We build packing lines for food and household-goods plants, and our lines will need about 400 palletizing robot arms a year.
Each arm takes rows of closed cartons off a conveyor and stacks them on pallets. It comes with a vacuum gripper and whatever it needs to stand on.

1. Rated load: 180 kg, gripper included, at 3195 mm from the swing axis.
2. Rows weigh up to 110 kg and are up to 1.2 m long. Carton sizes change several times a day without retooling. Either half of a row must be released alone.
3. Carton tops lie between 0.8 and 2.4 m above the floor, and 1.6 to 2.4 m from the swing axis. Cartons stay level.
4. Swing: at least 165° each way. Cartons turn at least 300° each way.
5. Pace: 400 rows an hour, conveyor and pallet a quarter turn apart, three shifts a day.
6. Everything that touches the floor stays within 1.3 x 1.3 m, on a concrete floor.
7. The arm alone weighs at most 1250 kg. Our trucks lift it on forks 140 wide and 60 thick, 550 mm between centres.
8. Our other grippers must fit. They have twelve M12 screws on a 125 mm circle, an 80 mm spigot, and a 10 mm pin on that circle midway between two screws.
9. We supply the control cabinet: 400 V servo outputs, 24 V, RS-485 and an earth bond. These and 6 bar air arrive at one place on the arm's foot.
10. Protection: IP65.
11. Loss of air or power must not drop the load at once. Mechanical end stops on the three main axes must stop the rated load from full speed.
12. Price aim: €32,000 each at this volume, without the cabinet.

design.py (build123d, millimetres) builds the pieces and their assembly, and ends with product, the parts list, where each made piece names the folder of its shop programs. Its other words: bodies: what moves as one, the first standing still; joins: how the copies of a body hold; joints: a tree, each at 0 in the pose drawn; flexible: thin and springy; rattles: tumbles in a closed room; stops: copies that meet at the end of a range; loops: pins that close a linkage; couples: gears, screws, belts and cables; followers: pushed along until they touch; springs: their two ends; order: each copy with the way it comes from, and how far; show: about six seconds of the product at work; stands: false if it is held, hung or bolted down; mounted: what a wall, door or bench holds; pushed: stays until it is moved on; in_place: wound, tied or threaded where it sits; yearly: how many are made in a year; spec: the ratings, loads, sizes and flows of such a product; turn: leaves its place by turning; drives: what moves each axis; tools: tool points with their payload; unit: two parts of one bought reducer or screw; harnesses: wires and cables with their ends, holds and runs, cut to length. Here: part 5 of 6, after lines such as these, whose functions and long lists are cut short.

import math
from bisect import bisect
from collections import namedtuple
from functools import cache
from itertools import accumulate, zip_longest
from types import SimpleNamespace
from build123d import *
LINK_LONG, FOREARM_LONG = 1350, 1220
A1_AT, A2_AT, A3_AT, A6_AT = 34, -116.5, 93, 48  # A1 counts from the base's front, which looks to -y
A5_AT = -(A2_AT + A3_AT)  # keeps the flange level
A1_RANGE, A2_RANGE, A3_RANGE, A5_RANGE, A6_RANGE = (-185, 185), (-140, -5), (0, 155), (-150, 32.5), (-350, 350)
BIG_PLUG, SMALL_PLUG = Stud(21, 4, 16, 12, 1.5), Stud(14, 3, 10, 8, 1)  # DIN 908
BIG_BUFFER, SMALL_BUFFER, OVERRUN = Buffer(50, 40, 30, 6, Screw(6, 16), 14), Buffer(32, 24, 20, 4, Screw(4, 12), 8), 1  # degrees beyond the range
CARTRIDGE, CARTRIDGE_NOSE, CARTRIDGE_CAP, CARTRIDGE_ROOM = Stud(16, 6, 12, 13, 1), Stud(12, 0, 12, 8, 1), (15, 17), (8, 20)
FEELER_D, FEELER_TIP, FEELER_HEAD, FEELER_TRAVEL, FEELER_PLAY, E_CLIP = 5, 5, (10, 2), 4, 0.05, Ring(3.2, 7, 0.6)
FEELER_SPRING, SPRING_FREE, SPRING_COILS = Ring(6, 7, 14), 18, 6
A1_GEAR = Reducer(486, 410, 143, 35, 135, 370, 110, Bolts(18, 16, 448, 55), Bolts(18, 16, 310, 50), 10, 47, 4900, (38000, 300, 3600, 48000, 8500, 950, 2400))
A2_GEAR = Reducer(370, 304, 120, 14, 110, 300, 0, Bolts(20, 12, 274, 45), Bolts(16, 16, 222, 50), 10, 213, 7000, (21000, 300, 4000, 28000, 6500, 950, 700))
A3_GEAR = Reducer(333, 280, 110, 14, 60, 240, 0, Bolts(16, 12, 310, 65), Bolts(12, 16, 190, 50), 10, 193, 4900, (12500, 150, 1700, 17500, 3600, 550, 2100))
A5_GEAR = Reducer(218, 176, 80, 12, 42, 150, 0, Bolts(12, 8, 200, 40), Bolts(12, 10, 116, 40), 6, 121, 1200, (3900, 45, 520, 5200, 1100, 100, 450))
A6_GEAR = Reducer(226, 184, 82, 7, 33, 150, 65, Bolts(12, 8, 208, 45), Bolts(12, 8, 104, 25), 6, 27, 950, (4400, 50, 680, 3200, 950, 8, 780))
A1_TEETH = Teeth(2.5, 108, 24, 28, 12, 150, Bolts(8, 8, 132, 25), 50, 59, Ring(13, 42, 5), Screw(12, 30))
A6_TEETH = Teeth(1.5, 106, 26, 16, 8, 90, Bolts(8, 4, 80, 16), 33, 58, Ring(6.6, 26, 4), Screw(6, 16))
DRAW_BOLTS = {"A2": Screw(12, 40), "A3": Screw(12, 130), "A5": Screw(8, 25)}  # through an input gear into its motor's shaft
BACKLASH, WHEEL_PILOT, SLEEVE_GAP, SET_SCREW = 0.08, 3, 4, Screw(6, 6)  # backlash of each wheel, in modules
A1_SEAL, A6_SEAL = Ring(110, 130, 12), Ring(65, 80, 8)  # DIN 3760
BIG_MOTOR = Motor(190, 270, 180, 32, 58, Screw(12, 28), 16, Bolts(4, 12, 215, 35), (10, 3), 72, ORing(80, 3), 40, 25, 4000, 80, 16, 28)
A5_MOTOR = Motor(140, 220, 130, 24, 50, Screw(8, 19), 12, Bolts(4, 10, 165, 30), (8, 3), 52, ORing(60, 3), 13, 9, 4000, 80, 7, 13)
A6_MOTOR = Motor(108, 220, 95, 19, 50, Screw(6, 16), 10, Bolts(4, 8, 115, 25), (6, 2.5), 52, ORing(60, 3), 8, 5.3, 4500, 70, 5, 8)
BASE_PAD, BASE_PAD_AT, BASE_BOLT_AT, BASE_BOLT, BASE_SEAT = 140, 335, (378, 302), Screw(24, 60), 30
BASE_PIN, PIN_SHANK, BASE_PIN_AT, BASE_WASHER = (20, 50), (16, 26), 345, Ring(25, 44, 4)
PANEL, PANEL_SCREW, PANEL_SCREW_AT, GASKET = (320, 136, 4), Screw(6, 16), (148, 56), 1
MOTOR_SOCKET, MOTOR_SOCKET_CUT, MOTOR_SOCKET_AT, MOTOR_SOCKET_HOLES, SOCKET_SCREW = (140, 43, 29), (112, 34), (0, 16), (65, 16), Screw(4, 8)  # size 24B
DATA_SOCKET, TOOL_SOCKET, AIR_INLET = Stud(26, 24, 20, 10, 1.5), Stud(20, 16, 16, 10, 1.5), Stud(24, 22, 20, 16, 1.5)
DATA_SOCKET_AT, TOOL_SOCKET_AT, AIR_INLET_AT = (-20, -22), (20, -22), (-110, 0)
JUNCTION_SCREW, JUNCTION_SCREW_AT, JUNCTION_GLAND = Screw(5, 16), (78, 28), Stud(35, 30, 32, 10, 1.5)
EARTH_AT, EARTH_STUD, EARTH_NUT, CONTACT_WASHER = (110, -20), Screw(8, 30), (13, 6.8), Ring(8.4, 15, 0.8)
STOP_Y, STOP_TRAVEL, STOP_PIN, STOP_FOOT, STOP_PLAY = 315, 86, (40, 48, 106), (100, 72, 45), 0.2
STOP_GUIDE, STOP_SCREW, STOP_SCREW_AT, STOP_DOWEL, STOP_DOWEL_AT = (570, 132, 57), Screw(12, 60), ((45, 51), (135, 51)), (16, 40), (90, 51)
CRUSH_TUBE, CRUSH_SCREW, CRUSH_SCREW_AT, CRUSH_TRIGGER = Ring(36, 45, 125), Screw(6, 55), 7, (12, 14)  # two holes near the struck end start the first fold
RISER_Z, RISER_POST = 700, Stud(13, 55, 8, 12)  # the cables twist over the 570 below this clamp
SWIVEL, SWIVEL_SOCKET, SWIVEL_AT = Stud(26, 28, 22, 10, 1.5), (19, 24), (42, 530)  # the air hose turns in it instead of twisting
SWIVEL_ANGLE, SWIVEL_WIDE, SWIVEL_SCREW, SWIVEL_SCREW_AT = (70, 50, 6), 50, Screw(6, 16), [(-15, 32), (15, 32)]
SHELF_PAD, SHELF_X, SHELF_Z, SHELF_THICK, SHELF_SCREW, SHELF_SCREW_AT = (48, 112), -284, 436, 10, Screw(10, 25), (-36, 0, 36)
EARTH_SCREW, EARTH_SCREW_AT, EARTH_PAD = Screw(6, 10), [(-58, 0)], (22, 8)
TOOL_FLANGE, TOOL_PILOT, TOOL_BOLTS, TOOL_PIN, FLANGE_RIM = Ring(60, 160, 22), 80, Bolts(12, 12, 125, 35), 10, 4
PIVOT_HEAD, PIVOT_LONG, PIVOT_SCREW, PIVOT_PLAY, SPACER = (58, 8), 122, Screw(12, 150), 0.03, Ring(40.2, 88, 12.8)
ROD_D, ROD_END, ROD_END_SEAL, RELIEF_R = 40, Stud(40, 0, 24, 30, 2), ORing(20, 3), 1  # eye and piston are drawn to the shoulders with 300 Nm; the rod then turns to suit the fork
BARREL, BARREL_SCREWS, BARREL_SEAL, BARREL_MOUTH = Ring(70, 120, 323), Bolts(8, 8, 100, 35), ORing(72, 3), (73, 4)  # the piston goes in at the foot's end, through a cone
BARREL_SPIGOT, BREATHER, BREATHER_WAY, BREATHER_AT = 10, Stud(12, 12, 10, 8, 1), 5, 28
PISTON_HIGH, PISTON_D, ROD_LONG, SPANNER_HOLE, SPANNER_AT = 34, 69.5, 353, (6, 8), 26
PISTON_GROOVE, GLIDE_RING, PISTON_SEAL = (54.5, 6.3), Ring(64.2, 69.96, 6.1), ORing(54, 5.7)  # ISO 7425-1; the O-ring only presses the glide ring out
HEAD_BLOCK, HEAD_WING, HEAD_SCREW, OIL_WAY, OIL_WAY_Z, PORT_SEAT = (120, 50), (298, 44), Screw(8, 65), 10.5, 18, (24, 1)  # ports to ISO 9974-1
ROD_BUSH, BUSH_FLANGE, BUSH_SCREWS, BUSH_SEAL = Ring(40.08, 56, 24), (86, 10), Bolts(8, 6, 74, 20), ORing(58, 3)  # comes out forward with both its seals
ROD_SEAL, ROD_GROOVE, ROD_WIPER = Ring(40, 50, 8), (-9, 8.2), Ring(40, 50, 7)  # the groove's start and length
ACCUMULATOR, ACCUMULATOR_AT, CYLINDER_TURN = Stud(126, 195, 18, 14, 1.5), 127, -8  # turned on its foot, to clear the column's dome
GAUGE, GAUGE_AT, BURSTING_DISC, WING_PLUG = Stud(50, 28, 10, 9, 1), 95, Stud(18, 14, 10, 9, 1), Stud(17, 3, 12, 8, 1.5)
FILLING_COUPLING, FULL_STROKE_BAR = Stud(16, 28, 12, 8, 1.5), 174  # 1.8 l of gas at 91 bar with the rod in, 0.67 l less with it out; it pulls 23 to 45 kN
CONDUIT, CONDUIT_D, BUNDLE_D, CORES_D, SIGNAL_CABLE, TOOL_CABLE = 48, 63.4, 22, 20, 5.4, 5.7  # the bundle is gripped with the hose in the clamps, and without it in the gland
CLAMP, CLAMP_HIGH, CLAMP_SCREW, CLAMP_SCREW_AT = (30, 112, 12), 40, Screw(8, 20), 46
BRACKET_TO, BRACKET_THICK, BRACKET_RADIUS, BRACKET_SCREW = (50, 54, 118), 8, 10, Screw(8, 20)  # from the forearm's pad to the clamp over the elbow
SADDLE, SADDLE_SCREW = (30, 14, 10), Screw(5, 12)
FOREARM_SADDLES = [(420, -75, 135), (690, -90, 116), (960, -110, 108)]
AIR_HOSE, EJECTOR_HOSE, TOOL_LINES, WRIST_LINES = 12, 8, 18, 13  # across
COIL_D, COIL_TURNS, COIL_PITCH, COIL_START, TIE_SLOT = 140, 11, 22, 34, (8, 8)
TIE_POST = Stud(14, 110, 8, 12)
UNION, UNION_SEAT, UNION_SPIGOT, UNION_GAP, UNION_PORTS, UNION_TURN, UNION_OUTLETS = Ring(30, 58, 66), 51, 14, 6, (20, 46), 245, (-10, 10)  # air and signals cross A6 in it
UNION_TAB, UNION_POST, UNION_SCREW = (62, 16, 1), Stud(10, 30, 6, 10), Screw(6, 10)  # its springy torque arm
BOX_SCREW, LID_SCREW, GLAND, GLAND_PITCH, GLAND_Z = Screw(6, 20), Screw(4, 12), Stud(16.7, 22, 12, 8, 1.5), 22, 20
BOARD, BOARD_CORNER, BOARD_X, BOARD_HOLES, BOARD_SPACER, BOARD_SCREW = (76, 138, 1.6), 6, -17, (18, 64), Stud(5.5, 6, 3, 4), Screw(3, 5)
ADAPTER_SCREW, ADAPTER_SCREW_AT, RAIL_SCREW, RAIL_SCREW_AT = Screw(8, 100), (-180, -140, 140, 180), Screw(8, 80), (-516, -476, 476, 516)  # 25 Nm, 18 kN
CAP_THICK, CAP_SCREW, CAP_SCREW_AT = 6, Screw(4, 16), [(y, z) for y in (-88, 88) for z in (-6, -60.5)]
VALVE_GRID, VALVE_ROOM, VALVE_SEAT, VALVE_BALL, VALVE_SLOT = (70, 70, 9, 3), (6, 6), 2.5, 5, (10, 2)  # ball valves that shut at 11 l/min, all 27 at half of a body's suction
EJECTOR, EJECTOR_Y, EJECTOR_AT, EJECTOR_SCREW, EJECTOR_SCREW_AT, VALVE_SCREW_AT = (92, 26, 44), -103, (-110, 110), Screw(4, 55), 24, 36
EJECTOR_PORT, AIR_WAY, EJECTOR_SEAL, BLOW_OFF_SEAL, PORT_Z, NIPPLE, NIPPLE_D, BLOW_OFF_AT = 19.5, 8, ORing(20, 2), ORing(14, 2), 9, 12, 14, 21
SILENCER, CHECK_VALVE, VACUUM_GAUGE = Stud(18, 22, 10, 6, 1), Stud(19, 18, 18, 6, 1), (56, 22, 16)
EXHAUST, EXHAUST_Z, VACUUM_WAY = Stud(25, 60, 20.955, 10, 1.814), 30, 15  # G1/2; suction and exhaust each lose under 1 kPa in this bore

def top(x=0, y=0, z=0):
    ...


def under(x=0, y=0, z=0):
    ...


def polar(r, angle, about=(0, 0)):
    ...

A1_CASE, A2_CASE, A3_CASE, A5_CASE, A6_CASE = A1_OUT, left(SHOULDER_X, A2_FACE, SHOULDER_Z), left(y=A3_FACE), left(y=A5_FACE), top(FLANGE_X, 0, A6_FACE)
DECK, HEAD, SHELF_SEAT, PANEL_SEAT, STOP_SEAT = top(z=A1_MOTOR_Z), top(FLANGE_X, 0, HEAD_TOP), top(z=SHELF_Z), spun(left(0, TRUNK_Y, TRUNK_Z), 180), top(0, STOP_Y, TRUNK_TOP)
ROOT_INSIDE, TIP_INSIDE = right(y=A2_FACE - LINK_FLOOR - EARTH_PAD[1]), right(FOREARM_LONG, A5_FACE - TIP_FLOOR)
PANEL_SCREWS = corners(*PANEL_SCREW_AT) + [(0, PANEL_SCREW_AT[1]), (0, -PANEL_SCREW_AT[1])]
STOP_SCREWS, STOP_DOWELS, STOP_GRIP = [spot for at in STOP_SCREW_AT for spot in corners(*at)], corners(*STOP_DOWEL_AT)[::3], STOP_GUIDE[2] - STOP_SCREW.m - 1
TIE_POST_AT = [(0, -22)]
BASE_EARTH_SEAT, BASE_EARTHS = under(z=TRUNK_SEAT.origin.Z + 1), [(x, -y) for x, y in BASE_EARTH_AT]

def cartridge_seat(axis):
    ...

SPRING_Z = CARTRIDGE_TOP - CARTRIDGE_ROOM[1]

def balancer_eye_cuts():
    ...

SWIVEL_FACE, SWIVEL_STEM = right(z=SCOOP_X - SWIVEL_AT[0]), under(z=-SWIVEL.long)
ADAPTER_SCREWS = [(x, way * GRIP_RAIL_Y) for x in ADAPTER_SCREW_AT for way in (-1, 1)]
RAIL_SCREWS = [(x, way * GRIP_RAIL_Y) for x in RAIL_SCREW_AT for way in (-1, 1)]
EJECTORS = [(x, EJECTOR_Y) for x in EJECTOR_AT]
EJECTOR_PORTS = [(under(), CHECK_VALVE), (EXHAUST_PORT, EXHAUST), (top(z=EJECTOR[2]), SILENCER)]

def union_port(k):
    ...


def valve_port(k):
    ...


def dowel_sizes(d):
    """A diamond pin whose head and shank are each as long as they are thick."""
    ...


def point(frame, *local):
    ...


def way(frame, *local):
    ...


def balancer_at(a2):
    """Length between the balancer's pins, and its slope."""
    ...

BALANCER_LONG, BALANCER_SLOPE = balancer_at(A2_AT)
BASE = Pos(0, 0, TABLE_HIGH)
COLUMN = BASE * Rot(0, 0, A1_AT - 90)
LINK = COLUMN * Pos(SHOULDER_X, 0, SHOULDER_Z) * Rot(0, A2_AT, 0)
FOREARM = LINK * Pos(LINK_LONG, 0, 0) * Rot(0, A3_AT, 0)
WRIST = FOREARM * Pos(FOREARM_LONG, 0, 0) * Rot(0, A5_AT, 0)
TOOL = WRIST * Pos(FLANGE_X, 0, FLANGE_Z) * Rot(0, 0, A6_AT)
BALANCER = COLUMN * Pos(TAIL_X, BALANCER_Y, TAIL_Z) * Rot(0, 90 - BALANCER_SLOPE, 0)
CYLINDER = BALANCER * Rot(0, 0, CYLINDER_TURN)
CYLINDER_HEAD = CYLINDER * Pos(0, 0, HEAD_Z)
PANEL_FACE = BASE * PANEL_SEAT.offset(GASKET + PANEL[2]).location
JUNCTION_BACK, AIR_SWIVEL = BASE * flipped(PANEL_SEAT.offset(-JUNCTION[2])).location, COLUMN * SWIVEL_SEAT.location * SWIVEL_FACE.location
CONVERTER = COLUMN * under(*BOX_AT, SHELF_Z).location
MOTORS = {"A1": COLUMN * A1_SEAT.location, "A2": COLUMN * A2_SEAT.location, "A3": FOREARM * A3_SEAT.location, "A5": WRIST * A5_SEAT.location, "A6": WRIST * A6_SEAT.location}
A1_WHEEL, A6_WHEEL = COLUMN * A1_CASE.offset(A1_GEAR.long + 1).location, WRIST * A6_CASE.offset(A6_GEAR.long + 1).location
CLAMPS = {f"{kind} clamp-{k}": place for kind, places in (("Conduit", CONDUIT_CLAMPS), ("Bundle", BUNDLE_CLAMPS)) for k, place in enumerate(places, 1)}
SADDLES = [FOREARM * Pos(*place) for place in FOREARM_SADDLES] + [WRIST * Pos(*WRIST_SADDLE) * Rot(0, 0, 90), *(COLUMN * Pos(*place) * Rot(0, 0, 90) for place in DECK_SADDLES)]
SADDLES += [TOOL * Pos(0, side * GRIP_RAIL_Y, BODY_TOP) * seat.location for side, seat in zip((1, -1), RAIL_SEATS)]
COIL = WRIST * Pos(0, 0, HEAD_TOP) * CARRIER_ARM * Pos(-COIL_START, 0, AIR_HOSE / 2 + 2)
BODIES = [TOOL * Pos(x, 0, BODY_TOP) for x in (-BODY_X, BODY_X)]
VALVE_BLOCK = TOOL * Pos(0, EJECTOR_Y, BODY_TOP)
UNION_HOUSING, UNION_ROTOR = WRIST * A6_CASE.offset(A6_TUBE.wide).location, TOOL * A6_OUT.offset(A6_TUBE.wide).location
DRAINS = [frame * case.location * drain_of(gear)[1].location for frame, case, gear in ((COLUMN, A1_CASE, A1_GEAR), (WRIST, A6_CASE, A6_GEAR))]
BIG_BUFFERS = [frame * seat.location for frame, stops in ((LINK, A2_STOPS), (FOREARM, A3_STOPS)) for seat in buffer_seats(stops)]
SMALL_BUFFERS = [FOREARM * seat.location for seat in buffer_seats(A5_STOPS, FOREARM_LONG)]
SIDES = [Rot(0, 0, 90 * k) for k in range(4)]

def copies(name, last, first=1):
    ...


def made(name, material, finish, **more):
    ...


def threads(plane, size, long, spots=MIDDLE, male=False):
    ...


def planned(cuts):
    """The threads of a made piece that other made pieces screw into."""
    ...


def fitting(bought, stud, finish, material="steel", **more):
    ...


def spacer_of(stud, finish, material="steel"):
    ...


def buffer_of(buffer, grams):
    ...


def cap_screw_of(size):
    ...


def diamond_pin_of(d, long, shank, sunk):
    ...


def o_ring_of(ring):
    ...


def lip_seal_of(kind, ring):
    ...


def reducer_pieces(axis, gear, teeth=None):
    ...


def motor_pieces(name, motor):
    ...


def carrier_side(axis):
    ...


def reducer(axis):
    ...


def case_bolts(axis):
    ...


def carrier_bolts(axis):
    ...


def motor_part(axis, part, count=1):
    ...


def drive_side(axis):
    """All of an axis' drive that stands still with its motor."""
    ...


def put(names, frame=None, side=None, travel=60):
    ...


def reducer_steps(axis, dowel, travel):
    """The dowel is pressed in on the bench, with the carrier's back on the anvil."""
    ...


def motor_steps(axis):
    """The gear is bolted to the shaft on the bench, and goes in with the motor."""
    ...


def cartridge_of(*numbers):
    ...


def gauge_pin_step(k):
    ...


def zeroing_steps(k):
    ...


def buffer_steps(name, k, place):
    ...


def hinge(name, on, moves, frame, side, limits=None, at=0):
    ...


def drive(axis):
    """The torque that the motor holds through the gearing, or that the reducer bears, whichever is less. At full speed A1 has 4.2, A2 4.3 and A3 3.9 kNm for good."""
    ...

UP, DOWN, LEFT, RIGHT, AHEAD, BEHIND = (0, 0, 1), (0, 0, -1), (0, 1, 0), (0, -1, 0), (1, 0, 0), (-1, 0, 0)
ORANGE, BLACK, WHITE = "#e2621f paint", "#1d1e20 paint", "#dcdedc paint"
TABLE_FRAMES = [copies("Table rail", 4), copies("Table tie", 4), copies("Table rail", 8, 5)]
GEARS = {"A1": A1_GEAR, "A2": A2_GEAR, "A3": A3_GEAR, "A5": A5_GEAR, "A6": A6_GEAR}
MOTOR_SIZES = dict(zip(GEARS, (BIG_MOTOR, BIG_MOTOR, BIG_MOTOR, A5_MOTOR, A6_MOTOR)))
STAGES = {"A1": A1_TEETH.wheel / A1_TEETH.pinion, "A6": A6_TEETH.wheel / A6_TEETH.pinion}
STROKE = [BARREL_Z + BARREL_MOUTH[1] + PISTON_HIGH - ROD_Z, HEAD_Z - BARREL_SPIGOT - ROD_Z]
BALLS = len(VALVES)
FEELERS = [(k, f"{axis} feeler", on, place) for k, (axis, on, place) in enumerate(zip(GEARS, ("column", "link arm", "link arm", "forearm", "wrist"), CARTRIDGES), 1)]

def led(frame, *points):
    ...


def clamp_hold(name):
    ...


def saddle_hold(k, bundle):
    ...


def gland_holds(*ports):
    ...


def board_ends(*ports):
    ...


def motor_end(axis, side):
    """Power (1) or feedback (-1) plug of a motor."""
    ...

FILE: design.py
def panel_end(socket, by, at):
    return {"on": "Connector panel-1", "drawn": f"{socket}-1", "by": by, "at": point(PANEL_FACE, *at, -DATA_SOCKET.long), "out": way(PANEL_FACE, *DOWN), "fitted_in_place": True}


def port_ends(name, copy, places):
    """The air fitting and the socket of the gripper's lines."""
    return {f"{name} {line}": {"on": copy, "by": by, "at": point(place), "out": way(place, *UP), "fitted_in_place": True} for (line, by), place in zip(TOOL_PORTS.items(), places)}


def air_end(copy, frame, z):
    return {"on": copy, "by": "fitting", "at": point(frame, 0, 0, z), "out": way(frame, *UP)}


def base_earth_end(k):
    return {"on": f"Earth screw-{k + 2}", "by": "ring M6", "at": point(BASE * BASE_EARTH_SEAT.location, *BASE_EARTHS[k], 0), "out": LEFT, "row": DOWN}


def air_hose(start, end):
    return {"kind": "PU hose blue", "d": AIR_HOSE, "from": start, "to": end}


def tool_lines(leads, air, end):
    return [signal_cable("8x0.25 screened PTFE robot cable, blue", TOOL_CABLE, leads, f"{end} leads", ["TOOL_24V", "TOOL_0V", "STOP_1", "STOP_2", "BLOW_1", "BLOW_2", "HELD_1", "HELD_2"], 0.5),
            air_hose(air, f"{end} air")]


def nipple(copy, frame, side):
    return {"on": copy, "by": "fitting", "at": point(frame, side * (EJECTOR[0] / 2 + NIPPLE), 0, PORT_Z), "out": way(frame, side, 0, 0)}


def motor_wires(k, axis):
    size, amps = 4 if MOTOR_SIZES[axis] is BIG_MOTOR else 1.5, MOTOR_SIZES[axis].amps
    cores = [(f"U_{axis}", size, "black", amps), (f"V_{axis}", size, "brown", amps), ("PE", size, "green-yellow", 0),
             (f"BRAKE_{axis}", 0.75, "red", 1.1), ("BRAKE_0V", 0.75, "blue", 1.1), (f"W_{axis}", size, "grey", amps)]
    return [[net, f"X30.{6 * k + pin}", f"{axis} power.{pin}", f"{mm2} mm2 {colour} {TORSION_WIRE}", load] for pin, (net, mm2, colour, load) in enumerate(cores, 1)]


def resolver_cable(axis):
    nets = ["EXC_P", "EXC_N", f"SIN_{axis}", "VMID", f"COS_{axis}", "VMID", f"TEMP_{axis}", "GND"]
    return {"kind": "8x0.14 screened robot cable, twisted pairs", "d": SIGNAL_CABLE, "from": f"{axis} port", "to": f"{axis} resolver",
            "cores": [[net, str(k), str(pin), colour, 0.015] for k, (net, pin, colour) in enumerate(zip(nets, (10, 7, 1, 2, 11, 12, 8, 9), CORE_COLOURS), 1)]}


def signal_cable(kind, d, start, end, nets, amps):
    return {"kind": kind, "d": d, "from": start, "to": end, "cores": [[net, str(k), str(k), colour, amps] for k, (net, colour) in enumerate(zip(nets, CORE_COLOURS), 1)]}


def in_conduit(*via):
    return {"via": list(via), "cover": f"conduit {CONDUIT}"}


def in_sleeve(*via):
    return {"via": list(via), "cover": "sleeve"}


def to_motor(*via):
    """The single cores keep a sleeve up to their plug."""
    return in_sleeve(*via) if via[-1].endswith("power") else list(via)


def coil_turn(k):
    """One turn of the spare hose, from its tie to the next."""
    points = [(-(k + j / 8) * COIL_PITCH, *polar(COIL_D / 2, 90 + 45 * j, (0, -COIL_D / 2))) for j in range(1, 8)]
    return [f"coil {k}", round(math.pi * COIL_D), *led(COIL, *points), f"coil {k + 1}"]


CORE_COLOURS = ["white", "brown", "green", "yellow", "grey", "pink", "blue", "red"]  # DIN 47100
TOOL_PORTS, TORSION_WIRE = {"air": "fitting", "leads": "M12 8"}, "PTFE flex 600 V"
ARM_AXES, AIR_UNITS = ("A3", "A5", "A6"), [(f"Ejector-{2 * i + j + 1}", body * Pos(*at)) for i, body in enumerate(BODIES) for j, at in enumerate(EJECTORS)]
AIR_UNITS.insert(2, ("Valve block-1", VALVE_BLOCK))

# The cabinet is left out; it holds the five drives, the brake outputs and the two-channel stop circuit, which takes the torque off and drops the brakes.
# X30, from the drives: 3 x 400 V to each motor, with 24 V 1.1 A for its brake in the same sleeve. All signals run in screened cables.
# Over a cycle A1 to A3 take 16 A (19 A at rated torque, more for seconds), A5 7 A and A6 5 A; the drives' overload trips guard these cables, and fuses in the cabinet the 24 V lines.
# The earth stud takes the 16 mm2 bond, and a strap leads it on to the base. Each motor's PE core earths the link that carries it, and the link arm has a wire from the base.
# X31, from the controller: 24 V 0.5 A and RS-485 to the converter board, which makes 5 V and 3.3 V, and reads each motor's resolver and PT1000 through a cable of its own.
# X41, from the controller's I/O: 24 V 0.5 A, four valve outputs and two vacuum switches of the gripper. The air inlet takes 6 bar to the valve block and on to the ejectors.
# The ejectors suck unless their valves are powered, and their non-return valves shut if the air fails, so neither loss lets go of the load at once.
# A1 twists what lies along it by 325 degrees a metre each way. The motors' wires are therefore single fine-stranded cores, loose and greased in their sleeve, which bear 1100;
# the two thin signal cables bear 350 and more, and the hose turns in its swivel. The gripper's lines end at the rotary union, so A6 twists none.
HARNESSES = [
    {"name": "Cable set", "after": "@panel",
     "ends": {"X30": {**panel_end("Motor socket", "heavy-duty 30", MOTOR_SOCKET_AT), "amps": 40}, "X31": panel_end("Data socket", "M23 12", DATA_SOCKET_AT),
              "X41": panel_end("Tool socket", "M12 8", TOOL_SOCKET_AT),
              "air": air_end("Air inlet-1", PANEL_FACE * under(*AIR_INLET_AT).location, AIR_INLET.long),
              "swivel in": air_end("Air swivel-1", AIR_SWIVEL * SWIVEL_STEM.location, SWIVEL_SOCKET[1]), "swivel out": air_end("Air swivel-1", AIR_SWIVEL, SWIVEL.high),
              **{f"{axis} power": motor_end(axis, 1) for axis in GEARS}, **{f"{axis} resolver": motor_end(axis, -1) for axis in ARM_AXES}, **board_ends("data", *ARM_AXES),
              **port_ends("union", "Union housing-1", [UNION_HOUSING * union_port(k).location for k in (0, 1)]),
              "earth": base_earth_end(1),
              "link earth": {"on": "Earth screw-1", "by": "ring M6", "at": point(LINK * ROOT_INSIDE.location, *EARTH_SCREW_AT[0], 0), "out": way(LINK, *UP), "row": way(LINK, *RIGHT)}},
     "holds": {**dict(zip(("inner shelf", "outer shelf", "root", "elbow", "bracket", "trunk", "riser"), map(clamp_hold, CLAMPS))), **gland_holds("data", *ARM_AXES),
               "junction": {"by": "Junction gland-1", "at": point(JUNCTION_BACK, 0, 0, (JUNCTION_GLAND.high - JUNCTION_GLAND.long) / 2), "along": way(JUNCTION_BACK, *UP)},
               **{f"saddle {k}": saddle_hold(k, TOOL_LINES) for k in (1, 2, 3)}, "wrist": saddle_hold(4, WRIST_LINES),
               "post": {"tie": "Tie post-1", "at": point(FOREARM, FOREARM_LONG, -135, TIE_POST_AT[0][1] + (TIE_POST.d + WRIST_LINES) / 2), "along": way(FOREARM, *RIGHT)},
               **{f"coil {k}": {"tie": "Hose carrier-1", "at": point(COIL, -k * COIL_PITCH, 0, 0), "along": way(COIL, *LEFT)} for k in range(COIL_TURNS + 1)}},
     "runs": [
         ["X30", 88, "junction"], ["X31", 93, "junction"], ["X41", 93, "junction"], in_sleeve("junction", 126, "trunk"),
         ["air", 245, *led(BASE, (106, 320, 106), (45, 255, 118)), "trunk"], ["earth", 175, *led(BASE, (84, 208, 148), (55, 240, 132), (15, 238, 130)), "trunk"],
         in_sleeve("trunk", 1550, *led(BASE, (40, 90, 100), (130, -10, 50), (110, -150, 30), (-10, -205, 25), (-125, -140, 25), (-110, -30, 30), (-20, 0, 95), (0, 0, 220), (0, 0, 400)), "riser"),
         ["trunk", 570, *led(BASE, (-5, 110, 122), (5, 55, 130), (28, 10, 195), (30, -15, 330)), "swivel in"], ["swivel out", 152, "riser"],
         in_sleeve("riser", 785, *led(COLUMN, (5, 12, 755), (25, 62, 785), (48, 114, 730), (45, 119, 570), (-5, 119, 455), (-110, 119, 435), (-175, 119, 480)), "A1 power"),
         in_sleeve("riser", 600, *led(COLUMN, (-12, 8, 755), (-45, 50, 780), (-50, 95, 720), (5, 106, 645), (100, 112, 625), (180, 125, 680)), "A2 power"),
         ["riser", 665, *led(COLUMN, (0, -18, 750), (-5, -70, 740), (-20, -100, 550), (-110, -128, 430), (-250, -142, 416)), "data gland", 39.5, "data port"],
         in_sleeve("riser", 560, *led(COLUMN, (-8, -14, 750), (-35, -60, 765), (-55, -95, 700), (-95, -113, 560), (-180, -125, 498)), "inner shelf"),
         *[["inner shelf", long, *led(COLUMN, (-240, -140, 478), (-215, (y - 135) / 2, 450), (-250, y, 418)), f"{axis} gland", 39.5, f"{axis} port"]
           for axis, y, long in zip(ARM_AXES, (-164, -186, -208), (275, 285, 295))],
         in_conduit("inner shelf", 450, *led(COLUMN, (-405, -170, 484), (-440, -257, 484), (-405, -345, 484)), "outer shelf"),
         in_conduit("outer shelf", 900, *led(COLUMN, (-100, -395, 465), (110, -430, 470), (250, -440, 530), (340, -370, 620)), "root"),
         in_conduit("root", 1335, *led(LINK, (160, -220, 0), (400, -280, 0), (650, -310, 0), (900, -295, 0), (1130, -240, 0), (1230, -240, 0)), "elbow"),
         ["root", 320, *led(LINK, (72, -235, 20), (75, -190, 60), (30, -160, 85), (-30, -145, 80), (-56, -133, 45)), "link earth"],
         in_conduit("elbow", 695, *led(FOREARM, (-10, -370, 60), (0, -360, 200), (25, -270, 305), (45, -150, 335)), "bracket"),
         *[to_motor("bracket", long, *led(FOREARM, (48, 50, 315), (x + 10, 95, 220), (x, 145, 135)), end) for end, x, long in (("A3 power", 20, 380), ("A3 resolver", -20, 385))],
         in_sleeve("bracket", 1530, *led(FOREARM, (80, 50, 320), (180, 60, 255), (280, 15, 165), (350, 0, 95), (480, -20, 30), (800, -60, 0), (1080, -72, -5), (1185, -82, -5)), "post"),
         in_sleeve("post", 480, *led(WRIST, (20, -205, 5), (95, -240, -5), (170, -190, -45), (190, -120, -70)), "wrist"),
         *[to_motor("wrist", long, *led(WRIST, (196, y - 55, -66), (202, y - 8, -25)), end) for end, y, long in (("A6 power", 79, 185), ("A6 resolver", 119, 220))],
         *[to_motor("wrist", long, *led(WRIST, (178, 20, -45), (145, 55, 30), (x + 25, 110, z + 8)), end) for end, x, z, long in (("A5 power", 80, 52, 310), ("A5 resolver", 52, 80, 345))],
         ["bracket", 510, *led(FOREARM, (80, 35, 335), (150, 30, 310), (240, -40, 225), (330, -72, 165)), "saddle 1", 273, "saddle 2", 273, "saddle 3"],
         ["saddle 3", 570, *led(WRIST, (-215, -170, 5), (-205, -215, -105), (-175, -300, -135), (-130, -345, -50)), f"coil {COIL_TURNS}"], *map(coil_turn, range(COIL_TURNS)),
         *[["coil 0", long, *led(WRIST, (150, -200, -60), (215, -135, z)), f"union {line}"] for line, long, z in zip(TOOL_PORTS, (275, 250), (-42, -16))],
     ],
     "wires": [["PE", "earth.1", "link earth.1", f"4 mm2 green-yellow {TORSION_WIRE}"], *(wire for k, axis in enumerate(GEARS) for wire in motor_wires(k, axis))],
     "cables": [*map(resolver_cable, ARM_AXES),
                signal_cable("4x0.25 screened robot cable, twisted pairs", SIGNAL_CABLE, "X31", "data port", ["+24V", "GND", "RS485_A", "RS485_B"], 0.5),
                air_hose("air", "swivel in"), *tool_lines("X41", "swivel out", "union")]},
    {"name": "Earth strap", "after": "@panel", "wires": [["PE", "stud.1", "base.1", "16 mm2 green-yellow flex"]],
     "ends": {"stud": {"on": "Earth stud-1", "by": "ring M8", "at": point(PANEL_FACE, *EARTH_AT, -PANEL[2]), "out": UP, "row": way(PANEL_FACE, *DOWN)}, "base": base_earth_end(0)},
     "runs": [["stud", 280, *led(BASE, (-110, 370, 126), (-110, 310, 90), (-100, 250, 105), (-92, 212, 148)), "base"]]},
    {"name": "Gripper lines", "after": "@gripper", "cables": tool_lines("rotor leads", "rotor air", "valve"), "holds": {"rail": saddle_hold(7, TOOL_LINES), "rail top": saddle_hold(8, TOOL_LINES)},
     "ends": {**port_ends("rotor", "Union rotor-1", [UNION_ROTOR * under(0, y, -UNION_SPIGOT).location for y in UNION_OUTLETS]),
              **port_ends("valve", "Valve block-1", [VALVE_BLOCK * valve_port(k).location for k in (0, 1)])},
     "runs": [*[[f"rotor {line}", long, *led(TOOL, (0, y, 80), (-4, y, -10), (12, y, -52), (70, 15, -72), (300, 30, -66)), "rail"] for line, long, y in zip(TOOL_PORTS, (775, 735), UNION_OUTLETS)],
              ["rail", 440, *led(TOOL, (605, 30, -62), (645, -5, -40), (610, -55, -15), (500, -70, -12)), "rail top"],
              *[["rail top", long, *led(TOOL, (260, -90, -12), (200, -103, -14)), f"valve {line}"] for line, long in zip(TOOL_PORTS, (320, 300))]]},
    {"name": "Column feedback", "after": "@panel", "ends": {**{f"{axis} resolver": motor_end(axis, -1) for axis in ("A1", "A2")}, **board_ends("A1", "A2")},
     "holds": {"deck left": saddle_hold(5, SIGNAL_CABLE), "deck right": saddle_hold(6, SIGNAL_CABLE), **gland_holds("A1", "A2")}, "cables": [resolver_cable("A1"), resolver_cable("A2")],
     "runs": [["A1 resolver", 360, *led(COLUMN, (-135, 119, 480), (-70, 124, 430), (30, 128, 412)), "deck left", 158, "deck right"],
              ["A2 resolver", 440, *led(COLUMN, (210, 140, 648), (110, 112, 600), (65, 112, 540), (72, 125, 450)), "deck left"],
              *[["deck right", 490, *led(COLUMN, (55, -135, 410), (-20, -150, 410), (-130, y - 15, 416), (-280, y, 416)), f"{axis} gland"] for axis, y in (("A1", -100), ("A2", -120))],
              *[[f"{axis} gland", 39.5, f"{axis} port"] for axis in ("A1", "A2")]]},
    *[{"name": f"Ejector hose {k}", "ends": {"a": nipple(*a, 1), "b": nipple(*b, -1)}, "runs": [["a", math.ceil((a[1].position - b[1].position).length - EJECTOR[0] - 2 * NIPPLE + 0.5), "b"]], "cables": [{"kind": "PU hose blue", "d": EJECTOR_HOSE, "from": "a", "to": "b"}]}
      for k, (a, b) in enumerate(zip(AIR_UNITS, AIR_UNITS[1:]), 1)],
]

product = {
    "name": "Five-axis palletizing robot with vacuum area gripper",
    "yearly": 400,
    "pieces": {
        **made("Table top", "mild steel S235", WHITE), **made("Table leg", "structural steel S355", WHITE), **made("Table rail", "structural steel S355", WHITE),
        **made("Table tie", "structural steel S355", WHITE), **made("Table foot", "mild steel S235", WHITE),
        **made("Base", "ductile iron", BLACK), **made("Column", "ductile iron", ORANGE),
        **made("Link arm", "ductile iron", ORANGE, threads=planned(cartridge_seat("A2") + cartridge_seat("A3"))), **made("Forearm", "aluminium A356", ORANGE, threads=planned(cartridge_seat("A5"))),
        **made("Wrist frame", "aluminium A356", ORANGE), **made("Tool flange", "alloy steel 42CrMo4", "steel"),
        **made("Connector panel", "mild steel S235", "zinc steel"), **made("Panel gasket", "rubber NBR", "black rubber"), **made("Junction box", "aluminium 6061-T6", "aluminium"),

        **made("Stop guide", "steel C45", "blackened steel"), **made("Stop pin", "alloy steel 42CrMo4", "blackened steel"), **made("Crush tube", "mild steel S235", "zinc steel"),
        **made("Rating plate", "aluminium 5052-H32", "aluminium"), **made("Swivel bracket", "mild steel S235", "zinc steel"),
        **made("A1 cable tube", "steel C45", "steel"), **made("A6 cable tube", "steel C45", "steel"),
        **made("A1 centre gear", "case-hardening steel 16MnCr5", "steel"), **made("A6 centre gear", "case-hardening steel 16MnCr5", "steel"),
        **made("A1 pinion", "case-hardening steel 16MnCr5", "steel"), **made("A6 pinion", "case-hardening steel 16MnCr5", "steel"),
        **made("A1 pinion washer", "structural steel S355", "steel"), **made("A6 pinion washer", "structural steel S355", "steel"),
        **made("Zeroing cartridge", "stainless steel 303", "stainless steel",
               threads=threads(top(), CARTRIDGE, CARTRIDGE.long, male=True) + threads(under(z=CARTRIDGE.high), CARTRIDGE_NOSE, CARTRIDGE_NOSE.long, male=True)),
        **made("Feeler", "stainless steel 303", "stainless steel"), **made("Feeler spring", "stainless steel 304", "stainless steel"), **made("Gauge pin", "stainless steel 303", "stainless steel"),
        **made("Balancer eye", "structural steel S355", BLACK, threads=planned(balancer_eye_cuts()["end"])), **made("Eye spacer", "steel C45", "blackened steel"),
        **made("Crank sleeve", "steel C45", "blackened steel"),
        **made("Pivot pin", "alloy steel 42CrMo4", "blackened steel"), **made("Barrel foot", "ductile iron", BLACK),
        **made("Balancer barrel", "structural steel S355", BLACK), **made("Cylinder head", "steel C45", BLACK), **made("Rod bush", "phosphor bronze", "bronze"),
        **made("Piston rod", "hardened shaft steel", "chrome", threads=[threads(end, ROD_END, ROD_END.long, male=True)[0] for end in (top(), under(z=ROD_LONG))]),
        **made("Piston", "cast iron", "cast iron", threads=threads(top(z=PISTON_HIGH), ROD_END, PISTON_HIGH)),
        **made("Cable shelf", "structural steel S355", BLACK), **made("Converter box", "aluminium 6061-T6", BLACK), **made("Converter lid", "aluminium 5052-H32", BLACK),
        **made("Conduit bracket", "mild steel S235", "zinc steel"), **made("Hose carrier", "structural steel S355", BLACK), **made("Lid gasket", "rubber NBR", "black rubber"), **made("Converter board", "FR4", "green"),
        **made("Gripper adapter", "aluminium 6061-T6", "aluminium"), **made("Gripper rail", "aluminium 6063-T6", "aluminium"), **made("Vacuum body", "aluminium 6063-T6", "aluminium"),
        **made("End cap", "aluminium 5052-H32", BLACK), **made("Cap gasket", "rubber NBR", "black rubber"), **made("Valve sheet", "stainless steel 304", "stainless steel"),
        **made("Foam pad", "foam", "#2b2e33 foam"), **made("Nut bar", "steel C45", "blackened steel"),
        **reducer_pieces("A1", A1_GEAR, A1_TEETH), **reducer_pieces("A2", A2_GEAR), **reducer_pieces("A3", A3_GEAR), **reducer_pieces("A5", A5_GEAR), **reducer_pieces("A6", A6_GEAR, A6_TEETH),
        **motor_pieces("Main motor", BIG_MOTOR), **motor_pieces("A5 motor", A5_MOTOR), **motor_pieces("A6 motor", A6_MOTOR),
        "Round locating pin": {"bought": "ISO2338 {}x{}".format(*BASE_PIN)}, "Flattened locating pin": diamond_pin_of(*BASE_PIN, *PIN_SHANK),
        "Base washer": {"bought": f"ISO7089 M{BASE_BOLT.m}"}, "Base bolt": {"bought": "ISO4017 M{}x{}".format(*BASE_BOLT)},
        "Earth stud": {"bought": "ISO4017 M{}x{}".format(*EARTH_STUD)}, "Earth nut": {"bought": f"ISO4032 M{EARTH_STUD.m}"}, "Earth washer": {"bought": f"ISO7089 M{EARTH_STUD.m}"},
        "Contact washer": {"bought": f"serrated lock washer DIN 6798 A {CONTACT_WASHER.bore}", "material": "steel", "finish": "zinc steel"},
        "Junction gland": fitting("barrier cable gland M32x1.5 IP68, filled with compound round the cores", JUNCTION_GLAND, "nickel", "brass", grams=140),
        "Air swivel": fitting(f"rotary bulkhead push-in fitting M22x1.5 for {AIR_HOSE} mm hose, with ball bearing, 10 bar", SWIVEL, "nickel", "brass"),
        "Motor socket": {"bought": "heavy-duty bulkhead socket size 24B, 6 modules, 40 A 690 V", "material": "aluminium", "finish": "grey paint", "grams": 380},
        "Data socket": fitting("M23 panel socket", DATA_SOCKET, "nickel", "brass", grams=70), "Tool socket": fitting("M12 panel socket 8-pole", TOOL_SOCKET, "nickel", "brass", grams=30),
        "Air inlet": fitting(f"bulkhead push-in fitting for {AIR_HOSE} mm hose", AIR_INLET, "nickel", "brass"),
        "Stop dowel": {"bought": "ISO2338 {}x{}".format(*STOP_DOWEL)}, "A5 carrier washer": {"bought": f"ISO7089 M{A5_GEAR.out.m}"}, "Tool washer": {"bought": f"ISO7089 M{TOOL_BOLTS.m}"},
        **{name: {"bought": f"ISO7089 M{RAIL_SCREW.m}"} for name in ("Adapter washer", "Rail washer")},
        **{f"{axis} draw bolt": cap_screw_of(size) for axis, size in DRAW_BOLTS.items()},
        **{f"{axis} draw bolt": {"bought": "ISO4017 M{}x{}".format(*teeth.bolt)} for axis, teeth in (("A1", A1_TEETH), ("A6", A6_TEETH))},
        **{name: diamond_pin_of(*dowel_sizes(d)) for name, d in (("Main dowel", A1_GEAR.dowel), ("Wrist dowel", A5_GEAR.dowel), ("Tool dowel", TOOL_PIN))},
        "Cartridge cap": {"bought": "protective screw cap M12x1", "material": "PA6", "finish": "black plastic", "threads": threads(under(), CARTRIDGE_NOSE, CARTRIDGE_CAP[1] - 2)},
        "Feeler clip": {"bought": f"DIN6799 {E_CLIP.bore}"}, **{name: {"bought": "ISO4026 M{}x{}".format(*SET_SCREW)} for name in ("Set screw", "Eye set screw")},
        "A1 tube seal": lip_seal_of("radial shaft seal", A1_SEAL), "A6 tube seal": lip_seal_of("radial shaft seal", A6_SEAL), "Rod seal": lip_seal_of("hydraulic rod seal", ROD_SEAL),
        "Main oil plug": fitting("magnetic screw plug DIN 908 M16x1.5 with captive seal", BIG_PLUG, "zinc steel"),
        "Wrist oil plug": fitting("magnetic screw plug DIN 908 M10x1 with captive seal", SMALL_PLUG, "zinc steel"),
        "Oil way plug": fitting("screw plug DIN 908 M12x1.5 with captive seal", WING_PLUG, "zinc steel"),
        "Filling coupling": fitting("filling and test coupling M12x1.5 400 bar with check valve and cap", FILLING_COUPLING, "zinc steel"),
        "Port plug": fitting("screw plug DIN 908 M10x1 with captive seal", SMALL_PLUG, "zinc steel"),
        "Blanking plug": {"bought": f"push-in blanking plug {EJECTOR_HOSE} mm", "material": "PA6", "finish": "black plastic"},
        "Main buffer": buffer_of(BIG_BUFFER, 140), "Wrist buffer": buffer_of(SMALL_BUFFER, 35),
        "Rod wiper": lip_seal_of("press-in rod wiper", ROD_WIPER), "Bush O-ring": o_ring_of(BUSH_SEAL), "Breather": fitting("breather filter M10x1, 3 micron, hose-proof", BREATHER, "nickel", "brass"),
        "Glide ring": {"bought": "piston seal ISO 7425-1 70 x 54.5 x 6.3, low-friction polyurethane 58 Shore D, 350 bar, 1 m/s", "material": "TPU", "finish": "#a8322a plastic"},
        "Guide band": {"bought": "piston guide tape 5.6 x 1.5, PTFE with bronze", "material": "PTFE", "finish": "#6b5236 plastic", "flexible": True},
        **{f"Union {part}": {"bought": "rotary union, one air passage G3/8 10 bar, with 8-way slip ring 2 A and spring torque arm, IP65", "material": material, "finish": material, "grams": grams}
           for part, material, grams in (("rotor", "steel", 450), ("housing", "aluminium", 400))},
        **{f"Eye bearing {ring} ring": {"bought": "spherical roller bearing BS2-2208-2RS 40x80x28, sealed", "material": "steel", "finish": "steel"} for ring in ("inner", "outer")},
        "Barrel O-ring": o_ring_of(BARREL_SEAL), "Piston O-ring": o_ring_of(PISTON_SEAL), "Rod O-ring": o_ring_of(ROD_END_SEAL), "Port O-ring": o_ring_of(BLOW_OFF_SEAL), "Ejector O-ring": o_ring_of(EJECTOR_SEAL),
        "Accumulator": fitting("diaphragm accumulator 1.0 l 250 bar, 126 across, nitrogen at 82 bar", ACCUMULATOR, BLACK, grams=4400),
        "Pressure gauge": fitting("pressure gauge 50 mm 250 bar, rear entry", GAUGE, "white paint", grams=110), "Bursting disc": fitting("bursting disc plug 250 bar M10x1", BURSTING_DISC, "zinc steel"),
        "Board spacer": spacer_of(BOARD_SPACER, "nickel", "brass"), "Riser post": spacer_of(RISER_POST, "zinc steel"), "Union post": spacer_of(UNION_POST, "zinc steel"),
        "Cable gland": fitting("EMC cable gland M12x1.5", GLAND, "nickel", "brass", grams=16),
        "Conduit clamp": {"bought": "hinged conduit clamp NW48", "material": "PA6", "finish": "black plastic"},
        "Bundle clamp": {"bought": f"hinged cable clamp with a {BUNDLE_D} mm insert", "material": "PA6", "finish": "black plastic"},
        "Cable saddle": {"bought": "screw-fixed cable tie mount M5", "material": "PA6", "finish": "black plastic"},
        "Tie post": fitting("round spacer post 14 x 110 M8", TIE_POST, "zinc steel"),
        "Cap screw": {"bought": "ISO10642 M{}x{}".format(*CAP_SCREW)}, "Valve ball": {"bought": f"BALL {VALVE_BALL}", "rattles": True},
        "Ejector": {"bought": "multistage vacuum ejector 5 bar, suction 300 l/min, with through port", "material": "aluminium", "finish": "#3f74a8 paint", "grams": 220,
                    "threads": [thread for port, stud in EJECTOR_PORTS for thread in threads(port, stud, stud.long + 1)]},
        "Exhaust silencer": fitting("through-flow silencer G1/2, open bore 15", EXHAUST, "black plastic", "PA6", grams=25),
        "Ejector silencer": fitting("sintered silencer M10x1", SILENCER, "brass", "brass", grams=20),
        "Non-return valve": fitting("screw-in vacuum non-return flap valve M18x1, bore 15", CHECK_VALVE, "brass", "brass"),
        "Vacuum gauge": fitting("mechanical vacuum gauge, flat case, M10x1", SMALL_PLUG, "black plastic", "brass", grams=40),
        "Valve block": {"bought": "solenoid valve block 24 V 5 W, normally open vacuum and normally shut blow-off valves for two zones, with pressure switches", "material": "aluminium", "finish": "#3f74a8 paint", "grams": 320},
        **{name: cap_screw_of(size) for name, size in {
            "Panel screw": PANEL_SCREW, "Socket screw": SOCKET_SCREW, "Stop guide screw": STOP_SCREW, "Crush tube screw": CRUSH_SCREW, "Pivot screw": PIVOT_SCREW,
            "Main buffer screw": BIG_BUFFER.screw, "Wrist buffer screw": SMALL_BUFFER.screw, "Bush screw": BUSH_SCREWS, "Union screw": UNION_SCREW,
            "Barrel foot screw": BARREL_SCREWS, "Cylinder head screw": HEAD_SCREW, "Shelf screw": SHELF_SCREW, "Box screw": BOX_SCREW, "Board screw": BOARD_SCREW,
            "Lid screw": LID_SCREW, "Bracket screw": BRACKET_SCREW, "Hose carrier screw": BRACKET_SCREW, "Clamp screw": CLAMP_SCREW, "Saddle screw": SADDLE_SCREW, "Tool screw": TOOL_BOLTS, "Adapter screw": ADAPTER_SCREW,
            "Rail screw": RAIL_SCREW, "Ejector screw": EJECTOR_SCREW, "Valve block screw": EJECTOR_SCREW, "Earth screw": EARTH_SCREW,
            "Junction box screw": JUNCTION_SCREW, "Swivel bracket screw": SWIVEL_SCREW}.items()},
    },
    "bodies": {
        "base": ["Base-1"],
        "stop pin": ["Stop pin-1"],
        "column": ["Column-1", "Rating plate-1", *cartridge_of(1), "Main oil plug-7", *copies("Riser post", 2), "Swivel bracket-1", *copies("Swivel bracket screw", 2), "Air swivel-1",
                   *drive_side("A1"), *drive_side("A2"), "A1 tube seal-1", *copies("Main oil plug", 4),
                   "Gauge pin-2", "Eye bearing inner ring-1", *copies("Eye spacer", 2), "Pivot pin-1", "Pivot screw-1", "Cable shelf-1", *copies("Shelf screw", 3),
                   "Converter box-1", *copies("Box screw", 4), *copies("Board spacer", 4), "Converter board-1", *copies("Board screw", 4), *copies("Cable gland", 6), "Lid gasket-1",
                   "Converter lid-1", *copies("Lid screw", 4), *copies("Conduit clamp", 2), *copies("Clamp screw", 4), "Bundle clamp-2", *copies("Clamp screw", 14, 13), *copies("Cable saddle", 6, 5), *copies("Saddle screw", 6, 5)],
        "link arm": ["Link arm-1", *carrier_side("A2"), *carrier_bolts("A2"), *carrier_side("A3"), *carrier_bolts("A3"), *copies("Main dowel", 3, 2), *copies("Main buffer", 2),
                     "Eye bearing inner ring-2", *copies("Eye spacer", 4, 3), "Pivot pin-2", "Pivot screw-2", *copies("Conduit clamp", 4, 3), *copies("Clamp screw", 8, 5),
                     *cartridge_of(2, 3), *copies("Main buffer screw", 4), "Earth screw-1", "Crank sleeve-1"],
        "forearm": ["Forearm-1", *drive_side("A3"), *carrier_side("A5"), *carrier_bolts("A5"), "Wrist dowel-1", *copies("Main oil plug", 6, 5), *cartridge_of(4), "Gauge pin-3",
                    *copies("A5 carrier washer", A5_GEAR.out.count - 1), *copies("Main buffer screw", 8, 5), *copies("Wrist buffer screw", 4),
                    *copies("Main buffer", 4, 3), *copies("Wrist buffer", 2), "Conduit clamp-5", *copies("Clamp screw", 10, 9), *copies("Cable saddle", len(FOREARM_SADDLES)),
                    *copies("Saddle screw", len(FOREARM_SADDLES)), "Tie post-1", "Conduit bracket-1", *copies("Bracket screw", 2)],
        "wrist": ["Wrist frame-1", *drive_side("A5"), *drive_side("A6"), "A6 tube seal-1", *copies("Wrist oil plug", 5), *cartridge_of(5), "Gauge pin-4",
                  "Cable saddle-4", "Saddle screw-4", "Hose carrier-1", *copies("Hose carrier screw", 2), "Union housing-1", "Union post-1", "Union screw-1"],
        "gripper": ["Tool flange-1", "Gauge pin-5", *carrier_side("A6"), *carrier_bolts("A6"), "Wrist dowel-2", "A6 cable tube-1", "Gripper adapter-1", "Tool dowel-1", *copies("Tool screw", TOOL_BOLTS.count),
                    *copies("Gripper rail", 2), *copies("Adapter screw", len(ADAPTER_SCREWS)), *copies("Rail screw", len(RAIL_SCREWS)), *copies("Vacuum body", 2), *copies("Cap gasket", 4),
                    *copies("End cap", 4), *copies("Cap screw", 16), *copies("Valve ball", 2 * BALLS), *copies("Valve sheet", 2), *copies("Foam pad", 2), *copies("Port O-ring", 2), *copies("Ejector O-ring", 4),
                    "Port plug-1", "Vacuum gauge-1", *copies("Blanking plug", 2), *copies("Ejector", 4), *copies("Ejector screw", 8), "Valve block-1", *copies("Valve block screw", 2), *copies("Cable saddle", 8, 7),
                    *copies("Saddle screw", 8, 7), *copies("Ejector silencer", 4), *copies("Exhaust silencer", 4), *copies("Non-return valve", 4), *copies("Nut bar", 4), *copies("Tool washer", TOOL_BOLTS.count),
                    *copies("Adapter washer", len(ADAPTER_SCREWS)), *copies("Rail washer", len(RAIL_SCREWS)), "Union rotor-1", *copies("Set screw", 2)],
        "cylinder": ["Eye bearing outer ring-1", "Barrel foot-1", *copies("Barrel foot screw", BARREL_SCREWS.count), "Balancer barrel-1", "Cylinder head-1",
                     *copies("Cylinder head screw", BARREL_SCREWS.count), "Barrel O-ring-1", "Rod seal-1", "Rod bush-1", *copies("Accumulator", 2), "Pressure gauge-1", "Bursting disc-1",
                     "Oil way plug-1", "Filling coupling-1", "Rod wiper-1", "Bush O-ring-1", *copies("Bush screw", BUSH_SCREWS.count), "Breather-1"],
        "piston": ["Piston rod-1", "Piston-1", "Piston O-ring-1", "Glide ring-1", *copies("Guide band", 2), "Rod O-ring-1", "Balancer eye-1", "Eye set screw-1", "Eye bearing outer ring-2"],
        "A1 input": ["A1 input gear-1", "A1 centre gear-1", *copies("A1 gear screw", A1_TEETH.screws.count)],
        "A6 input": ["A6 input gear-1", "A6 centre gear-1", *copies("A6 gear screw", A6_TEETH.screws.count)],
        **{f"{axis} rotor": [*motor_part(axis, "rotor"), f"{axis} pinion-1", f"{axis} pinion washer-1", f"{axis} draw bolt-1"] for axis in STAGES},
        **{f"{axis} rotor": [*motor_part(axis, "rotor"), f"{axis} input gear-1", f"{axis} draw bolt-1"] for axis in DRAW_BOLTS},
        **{name: [f"Feeler-{k}", f"Feeler clip-{k}"] for k, name, _, _ in FEELERS},
    },
    "joins": [
        *[[f"Table leg-{k}", other, "weld"] for k in range(1, 5) for other in ("Table top-1", f"Table foot-{k}")],  # MAG fillet welds
        *[[bar, f"Table leg-{j}", "weld"] for frame in TABLE_FRAMES for k, bar in enumerate(frame, 1) for j in (k, k % 4 + 1)],
        *[[name, "Table top-1", "weld"] for name in copies("Table rail", 4)],
        *[[a, b, "press"] for a, b in [
            ("Round locating pin-1", "Table top-1"), ("Flattened locating pin-1", "Table top-1"), ("A1 cable tube-1", "A1 carrier-1"), ("A6 cable tube-1", "A6 carrier-1"),
            ("A1 tube seal-1", "Column-1"), ("A6 tube seal-1", "Wrist frame-1"), ("Rod wiper-1", "Rod bush-1"), ("Stop dowel-1", "Base-1"), ("Stop dowel-2", "Base-1"), ("Tool dowel-1", "Gripper adapter-1"),
            ("Blanking plug-1", "Ejector-1"), ("Blanking plug-2", "Ejector-4"),  # the push-in fittings' collets grip them
            *zip(copies("Main dowel", 3) + copies("Wrist dowel", 2), [f"{axis} carrier-1" for axis in GEARS]),
            *zip(copies("Gauge pin", 5), ["A1 carrier-1", "Column-1", "Forearm-1", "Wrist frame-1", "Tool flange-1"]), *zip(copies("Eye bearing outer ring", 2), ["Barrel foot-1", "Balancer eye-1"])]],
        *[[a, b, "glue"] for a, b in [("Rating plate-1", "Column-1"),  # adhesive film
                                      *zip(copies("Valve sheet", 2), copies("Vacuum body", 2)), *zip(copies("Foam pad", 2), copies("Valve sheet", 2))]],
    ],
    "joints": [  # the axes' ranges are the controller's; buffers and drag stop land a degree beyond them
        hinge("A1", "base", "column", COLUMN * A1_CASE.offset(A1_GEAR.long / 2).location, UP, A1_RANGE, A1_AT),
        hinge("A2", "column", "link arm", COLUMN * A2_CASE.offset(A2_GEAR.long / 2).location, UP, A2_RANGE, A2_AT),
        hinge("A3", "link arm", "forearm", FOREARM * A3_CASE.offset(A3_GEAR.long / 2).location, UP, A3_RANGE, A3_AT),
        hinge("A5", "forearm", "wrist", WRIST * A5_CASE.offset(A5_GEAR.long / 2).location, UP, A5_RANGE, A5_AT),
        hinge("A6", "wrist", "gripper", WRIST * A6_CASE.offset(A6_GEAR.long / 2).location, UP, A6_RANGE, A6_AT),
        hinge("A1 input", "column", "A1 input", A1_WHEEL, UP), hinge("A6 input", "wrist", "A6 input", A6_WHEEL, UP),
        *[hinge(f"{axis} rotor", on, f"{axis} rotor", MOTORS[axis], UP) for axis, on in zip(GEARS, ("column", "column", "forearm", "wrist", "wrist"))],
        hinge("balancer swing", "column", "cylinder", BALANCER, LEFT, [-balancer_at(a2)[1] + more for a2, more in ((A2_RANGE[1], -2), (A2_RANGE[0], 1))], -BALANCER_SLOPE),
        {"name": "balancer stroke", "type": "slide", "on": "cylinder", "moves": "piston", "at": point(CYLINDER_HEAD), "axis": way(BALANCER, *UP), "range": STROKE},
        {"name": "drag stop", "type": "slide", "on": "base", "moves": "stop pin", "at": point(BASE * STOP_SEAT.location), "axis": AHEAD, "range": [-STOP_TRAVEL, STOP_TRAVEL]},
        *[{"name": name, "type": "slide", "on": on, "moves": name, "at": point(place), "axis": way(place, *DOWN), "range": [0, FEELER_TRAVEL]} for _, name, on, place in FEELERS],
    ],
    "loops": [{"between": ["piston", "link arm"], "at": point(BALANCER, 0, 0, BALANCER_LONG), "axis": way(BALANCER, *LEFT)}],
    "stops": [*[{"joint": "drag stop", "at": at, "between": ["Stop pin-1", tube]} for at, tube in zip((-STOP_TRAVEL, STOP_TRAVEL), copies("Crush tube", 2))],
              *[{"joint": name, "at": at, "between": [f"{part}-{k}", f"Zeroing cartridge-{k}"]} for k, name, _, _ in FEELERS for at, part in ((0, "Feeler clip"), (FEELER_TRAVEL, "Feeler"))]],
    "springs": [{"copy": f"Feeler spring-{k}", "from": [on, point(place, 0, 0, SPRING_Z)], "to": [name, point(place, 0, 0, SPRING_Z + FEELER_SPRING.wide)]} for k, name, on, place in FEELERS],
    "followers": [{"joint": "drag stop", "between": ["Stop pin-1", "A1 reducer case-1"], "pushed": True}],
    "couples": [
        *[{"follows": f"{axis} {'input' if gear.bore else 'rotor'}", "drive": axis, "ratio": gear.ratio * (1 if axis in ("A2", "A6") else -1),
           "between": [f"{axis} input gear-1", f"{axis} carrier-1"], "unit": True} for axis, gear in GEARS.items()],
        *[{"follows": f"{axis} rotor", "drive": f"{axis} input", "ratio": -stage, "between": [f"{axis} pinion-1", f"{axis} centre gear-1"]} for axis, stage in STAGES.items()],
    ],
    "drives": [*map(drive, GEARS)],
    "tools": [{"on": "Tool flange-1", "at": point(TOOL), "payload_kg": 180}],
    "harnesses": HARNESSES,
    "order": [
        put("Base-1"),
        {"group": "A1 reducer", "steps": [
            put(reducer("A1")), put("A1 case O-ring-1", BASE, UP), put("A1 cable tube-1", BASE, UP, 250), put("A1 centre gear-1", BASE, UP, 120), put(copies("A1 gear screw", A1_TEETH.screws.count), BASE, UP, 120),
            put("Main dowel-1", BASE, DOWN), gauge_pin_step(1)]},
        {"group": "column", "steps": [put("Column-1"), gauge_pin_step(2), put("@A1 reducer", BASE, DOWN, 150), put(case_bolts("A1"), BASE, DOWN, 200), put("A1 tube seal-1", BASE, UP, 500)]},
        put("@column", BASE, UP), put(carrier_bolts("A1"), BASE, DOWN, 260),
        {"group": "drag stop", "steps": [put("Stop guide-1"), put(copies("Crush tube", 2), BASE, DOWN), put(copies("Crush tube screw", 2), BASE, DOWN, 80), put("Stop pin-1", BASE, DOWN, 120)]},
        put(copies("Stop dowel", 2), BASE, UP, 40), {"put": ["@drag stop"], "path": [[0, 0, 25], [0, 400, 0]]}, put(copies("Stop guide screw", len(STOP_SCREWS)), BASE, UP, 76),
        *reducer_steps("A2", "Main dowel-2", 200), put(case_bolts("A2"), COLUMN, LEFT, 250),
        {"group": "link arm", "steps": [put("Link arm-1"), *(step for k in (1, 2) for step in buffer_steps("Main buffer", k, BIG_BUFFERS[k - 1]))]},
        put("@link arm", LINK, RIGHT, 150), put([*carrier_bolts("A2"), "Earth screw-1"], LINK, RIGHT, 300),
        {"group": "forearm", "steps": [
            put("Forearm-1"), gauge_pin_step(3), *reducer_steps("A3", "Main dowel-3", 150), put(case_bolts("A3"), FOREARM, RIGHT, 100),
            *(step for k in (1, 2) for step in buffer_steps("Main buffer", k + 2, BIG_BUFFERS[k + 1]) + buffer_steps("Wrist buffer", k, SMALL_BUFFERS[k - 1]))]},
        put("@forearm", LINK, LEFT, 100), put(carrier_bolts("A3"), LINK, RIGHT, 220),
        {"group": "A6 reducer", "steps": [
            put(reducer("A6")), put("A6 case O-ring-1", WRIST, UP), put("Wrist dowel-2", WRIST, DOWN), put("Tool flange-1", WRIST, DOWN), put(carrier_bolts("A6"), WRIST, DOWN), gauge_pin_step(5),
            put("A6 cable tube-1", WRIST, UP, 200), put("A6 centre gear-1", WRIST, UP, 100), put(copies("A6 gear screw", A6_TEETH.screws.count), WRIST, UP, 100)]},
        {"group": "wrist", "steps": [
            put("Wrist frame-1"), gauge_pin_step(4), put("@A6 reducer", WRIST, DOWN, 150), put(case_bolts("A6"), WRIST, DOWN, 80), put("A6 tube seal-1", WRIST, UP),
            *reducer_steps("A5", "Wrist dowel-1", 200), put(case_bolts("A5"), WRIST, RIGHT, 100)]},
        put("@wrist", WRIST, LEFT, 250), put(copies("A5 carrier washer", A5_GEAR.out.count - 1), WRIST, RIGHT, 180), put(carrier_bolts("A5"), WRIST, RIGHT, 180),
        *[step for k, *_ in FEELERS for step in zeroing_steps(k)], put("Main oil plug-7", DRAINS[0], UP), put("Wrist oil plug-5", DRAINS[1], UP),
        put([*copies("Main oil plug", 2), *copies("Wrist oil plug", 4, 3)], BASE, UP, 30), put([*copies("Main oil plug", 6, 3), *copies("Wrist oil plug", 2)], COLUMN, LEFT, 200),
        put("Rating plate-1", COLUMN, LEFT),
        {"group": "converter", "steps": [
            put("Converter box-1"), put(copies("Board spacer", 4), CONVERTER, UP), put("Converter board-1", CONVERTER, UP), put(copies("Board screw", 4), CONVERTER, UP),
            put(copies("Cable gland", 6), CONVERTER, AHEAD), put("Cable shelf-1", COLUMN, UP), put(copies("Box screw", 4), COLUMN, UP)]},
        {"put": ["@converter"], "path": [way(COLUMN, 0, 0, 2), way(COLUMN, 0, -400, 0)]}, put(copies("Shelf screw", 3), COLUMN, UP, 300),
        put("Conduit bracket-1", FOREARM, UP), put(copies("Bracket screw", 2), FOREARM, UP, 150),
        put("Hose carrier-1", WRIST, RIGHT), put(copies("Hose carrier screw", 2), WRIST, UP),
        *[put(f"{part}-{k}", place, UP, 400) for k, place in enumerate(SADDLES[:-2], 1) for part in ("Cable saddle", "Saddle screw")],
        *[put(name, place, UP, travel) for k, ((clamp, place), travel) in enumerate(zip(CLAMPS.items(), (300, 300, 30, 30, 30, 30)), 1) for name in (clamp, *copies("Clamp screw", 2 * k, 2 * k - 1))],
        {"group": "swivel", "steps": [put("Swivel bracket-1"), put("Air swivel-1", COLUMN, UP)]}, put(copies("Earth screw", 3, 2), BASE, DOWN),
        *[{"put": [name], "path": [way(COLUMN, -90, 0, 0), way(COLUMN, 0, 0, 400)]}
          for name in ("@swivel", *copies("Swivel bracket screw", 2), *copies("Riser post", 2), "Bundle clamp-2", *copies("Clamp screw", 14, 13))],
        put("Tie post-1", FOREARM, RIGHT, 150), put("Union post-1", WRIST, UP),
        *[step for axis in GEARS for step in motor_steps(axis)],
        {"group": "piston", "steps": [put("Piston rod-1"), put("Rod O-ring-1", BALANCER, DOWN), put("Piston-1", BALANCER, DOWN), put("Piston O-ring-1", BALANCER, DOWN),
                                      put("Glide ring-1", BALANCER, DOWN), *({"put": [band], "in_place": "wound"} for band in copies("Guide band", 2))]},
        {"group": "rod bush", "steps": [put("Rod bush-1"), put("Rod seal-1", BALANCER, UP), put("Rod wiper-1", BALANCER, UP)]},
        {"group": "balancer", "steps": [
            put("Balancer barrel-1"), put("Barrel O-ring-1", BALANCER, UP), put("Cylinder head-1", BALANCER, UP), put(copies("Cylinder head screw", BARREL_SCREWS.count), BALANCER, UP, 80),
            put("@piston", BALANCER, DOWN, 450), put("Bush O-ring-1", BALANCER, UP), put("@rod bush", BALANCER, UP, 100), put(copies("Bush screw", BUSH_SCREWS.count), BALANCER, UP),
            put("Balancer eye-1", BALANCER, UP),
            put("Barrel foot-1", BALANCER, DOWN), put(copies("Barrel foot screw", BARREL_SCREWS.count), BALANCER, DOWN), put("Breather-1", BALANCER, RIGHT),
            put(copies("Accumulator", 2), BALANCER, DOWN, 500), put(["Pressure gauge-1", "Bursting disc-1"], CYLINDER, RIGHT), put("Eye set screw-1", BALANCER, RIGHT),
            put("Filling coupling-1", CYLINDER, AHEAD), put("Oil way plug-1", CYLINDER, BEHIND),
            *[put([f"Eye bearing outer ring-{k}", f"Eye bearing inner ring-{k}"], BALANCER, RIGHT) for k in (1, 2)],
            put(["Eye spacer-1", "Eye spacer-3"], BALANCER, LEFT), put(["Eye spacer-2", "Eye spacer-4"], BALANCER, RIGHT)]},
        {"put": ["@balancer"], "turn": {"at": point(BALANCER, 0, 0, BALANCER_LONG), "axis": way(BALANCER, *LEFT), "angle": 14}, "path": [way(COLUMN, -125, 0, 10), way(COLUMN, 0, 0, 45), way(COLUMN, 0, -400, 0)]},
        put("Crank sleeve-1", COLUMN, RIGHT), put(copies("Pivot pin", 2), COLUMN, RIGHT, 150), put(copies("Pivot screw", 2), COLUMN, RIGHT, 180),
        {"group": "panel", "steps": [
            put("Connector panel-1"), put(["Motor socket-1", "Data socket-1", "Tool socket-1", "Air inlet-1"], PANEL_FACE, UP), put(copies("Socket screw", 4), PANEL_FACE, UP),
            put("Earth stud-1", PANEL_FACE, DOWN), *[put(name, PANEL_FACE, UP) for name in ("Contact washer-1", "Earth nut-1", *copies("Earth washer", 2), "Contact washer-2", "Earth nut-2")],
            *[put(name, PANEL_FACE, DOWN) for name in ("Panel gasket-1", "Junction box-1", "Junction gland-1")], put(copies("Junction box screw", 4), PANEL_FACE, UP)]},
        # The sockets are wired through the gland, and the strap is put under the stud, on the bench; the gland is filled once the box is shut.
        put("@panel", PANEL_FACE, UP, 130), put(copies("Panel screw", len(PANEL_SCREWS)), PANEL_FACE, UP),
        put("Lid gasket-1", CONVERTER, UP), put("Converter lid-1", CONVERTER, UP), put(copies("Lid screw", 4), CONVERTER, UP),
        {"group": "table", "steps": [
            put("Table top-1"), put(copies("Table leg", 4), BASE, DOWN), *[put(bar, side, LEFT, 200) for frame in TABLE_FRAMES for bar, side in zip(frame, SIDES)],
            put(copies("Table foot", 4), BASE, DOWN), put(["Round locating pin-1", "Flattened locating pin-1"], BASE, UP)]},
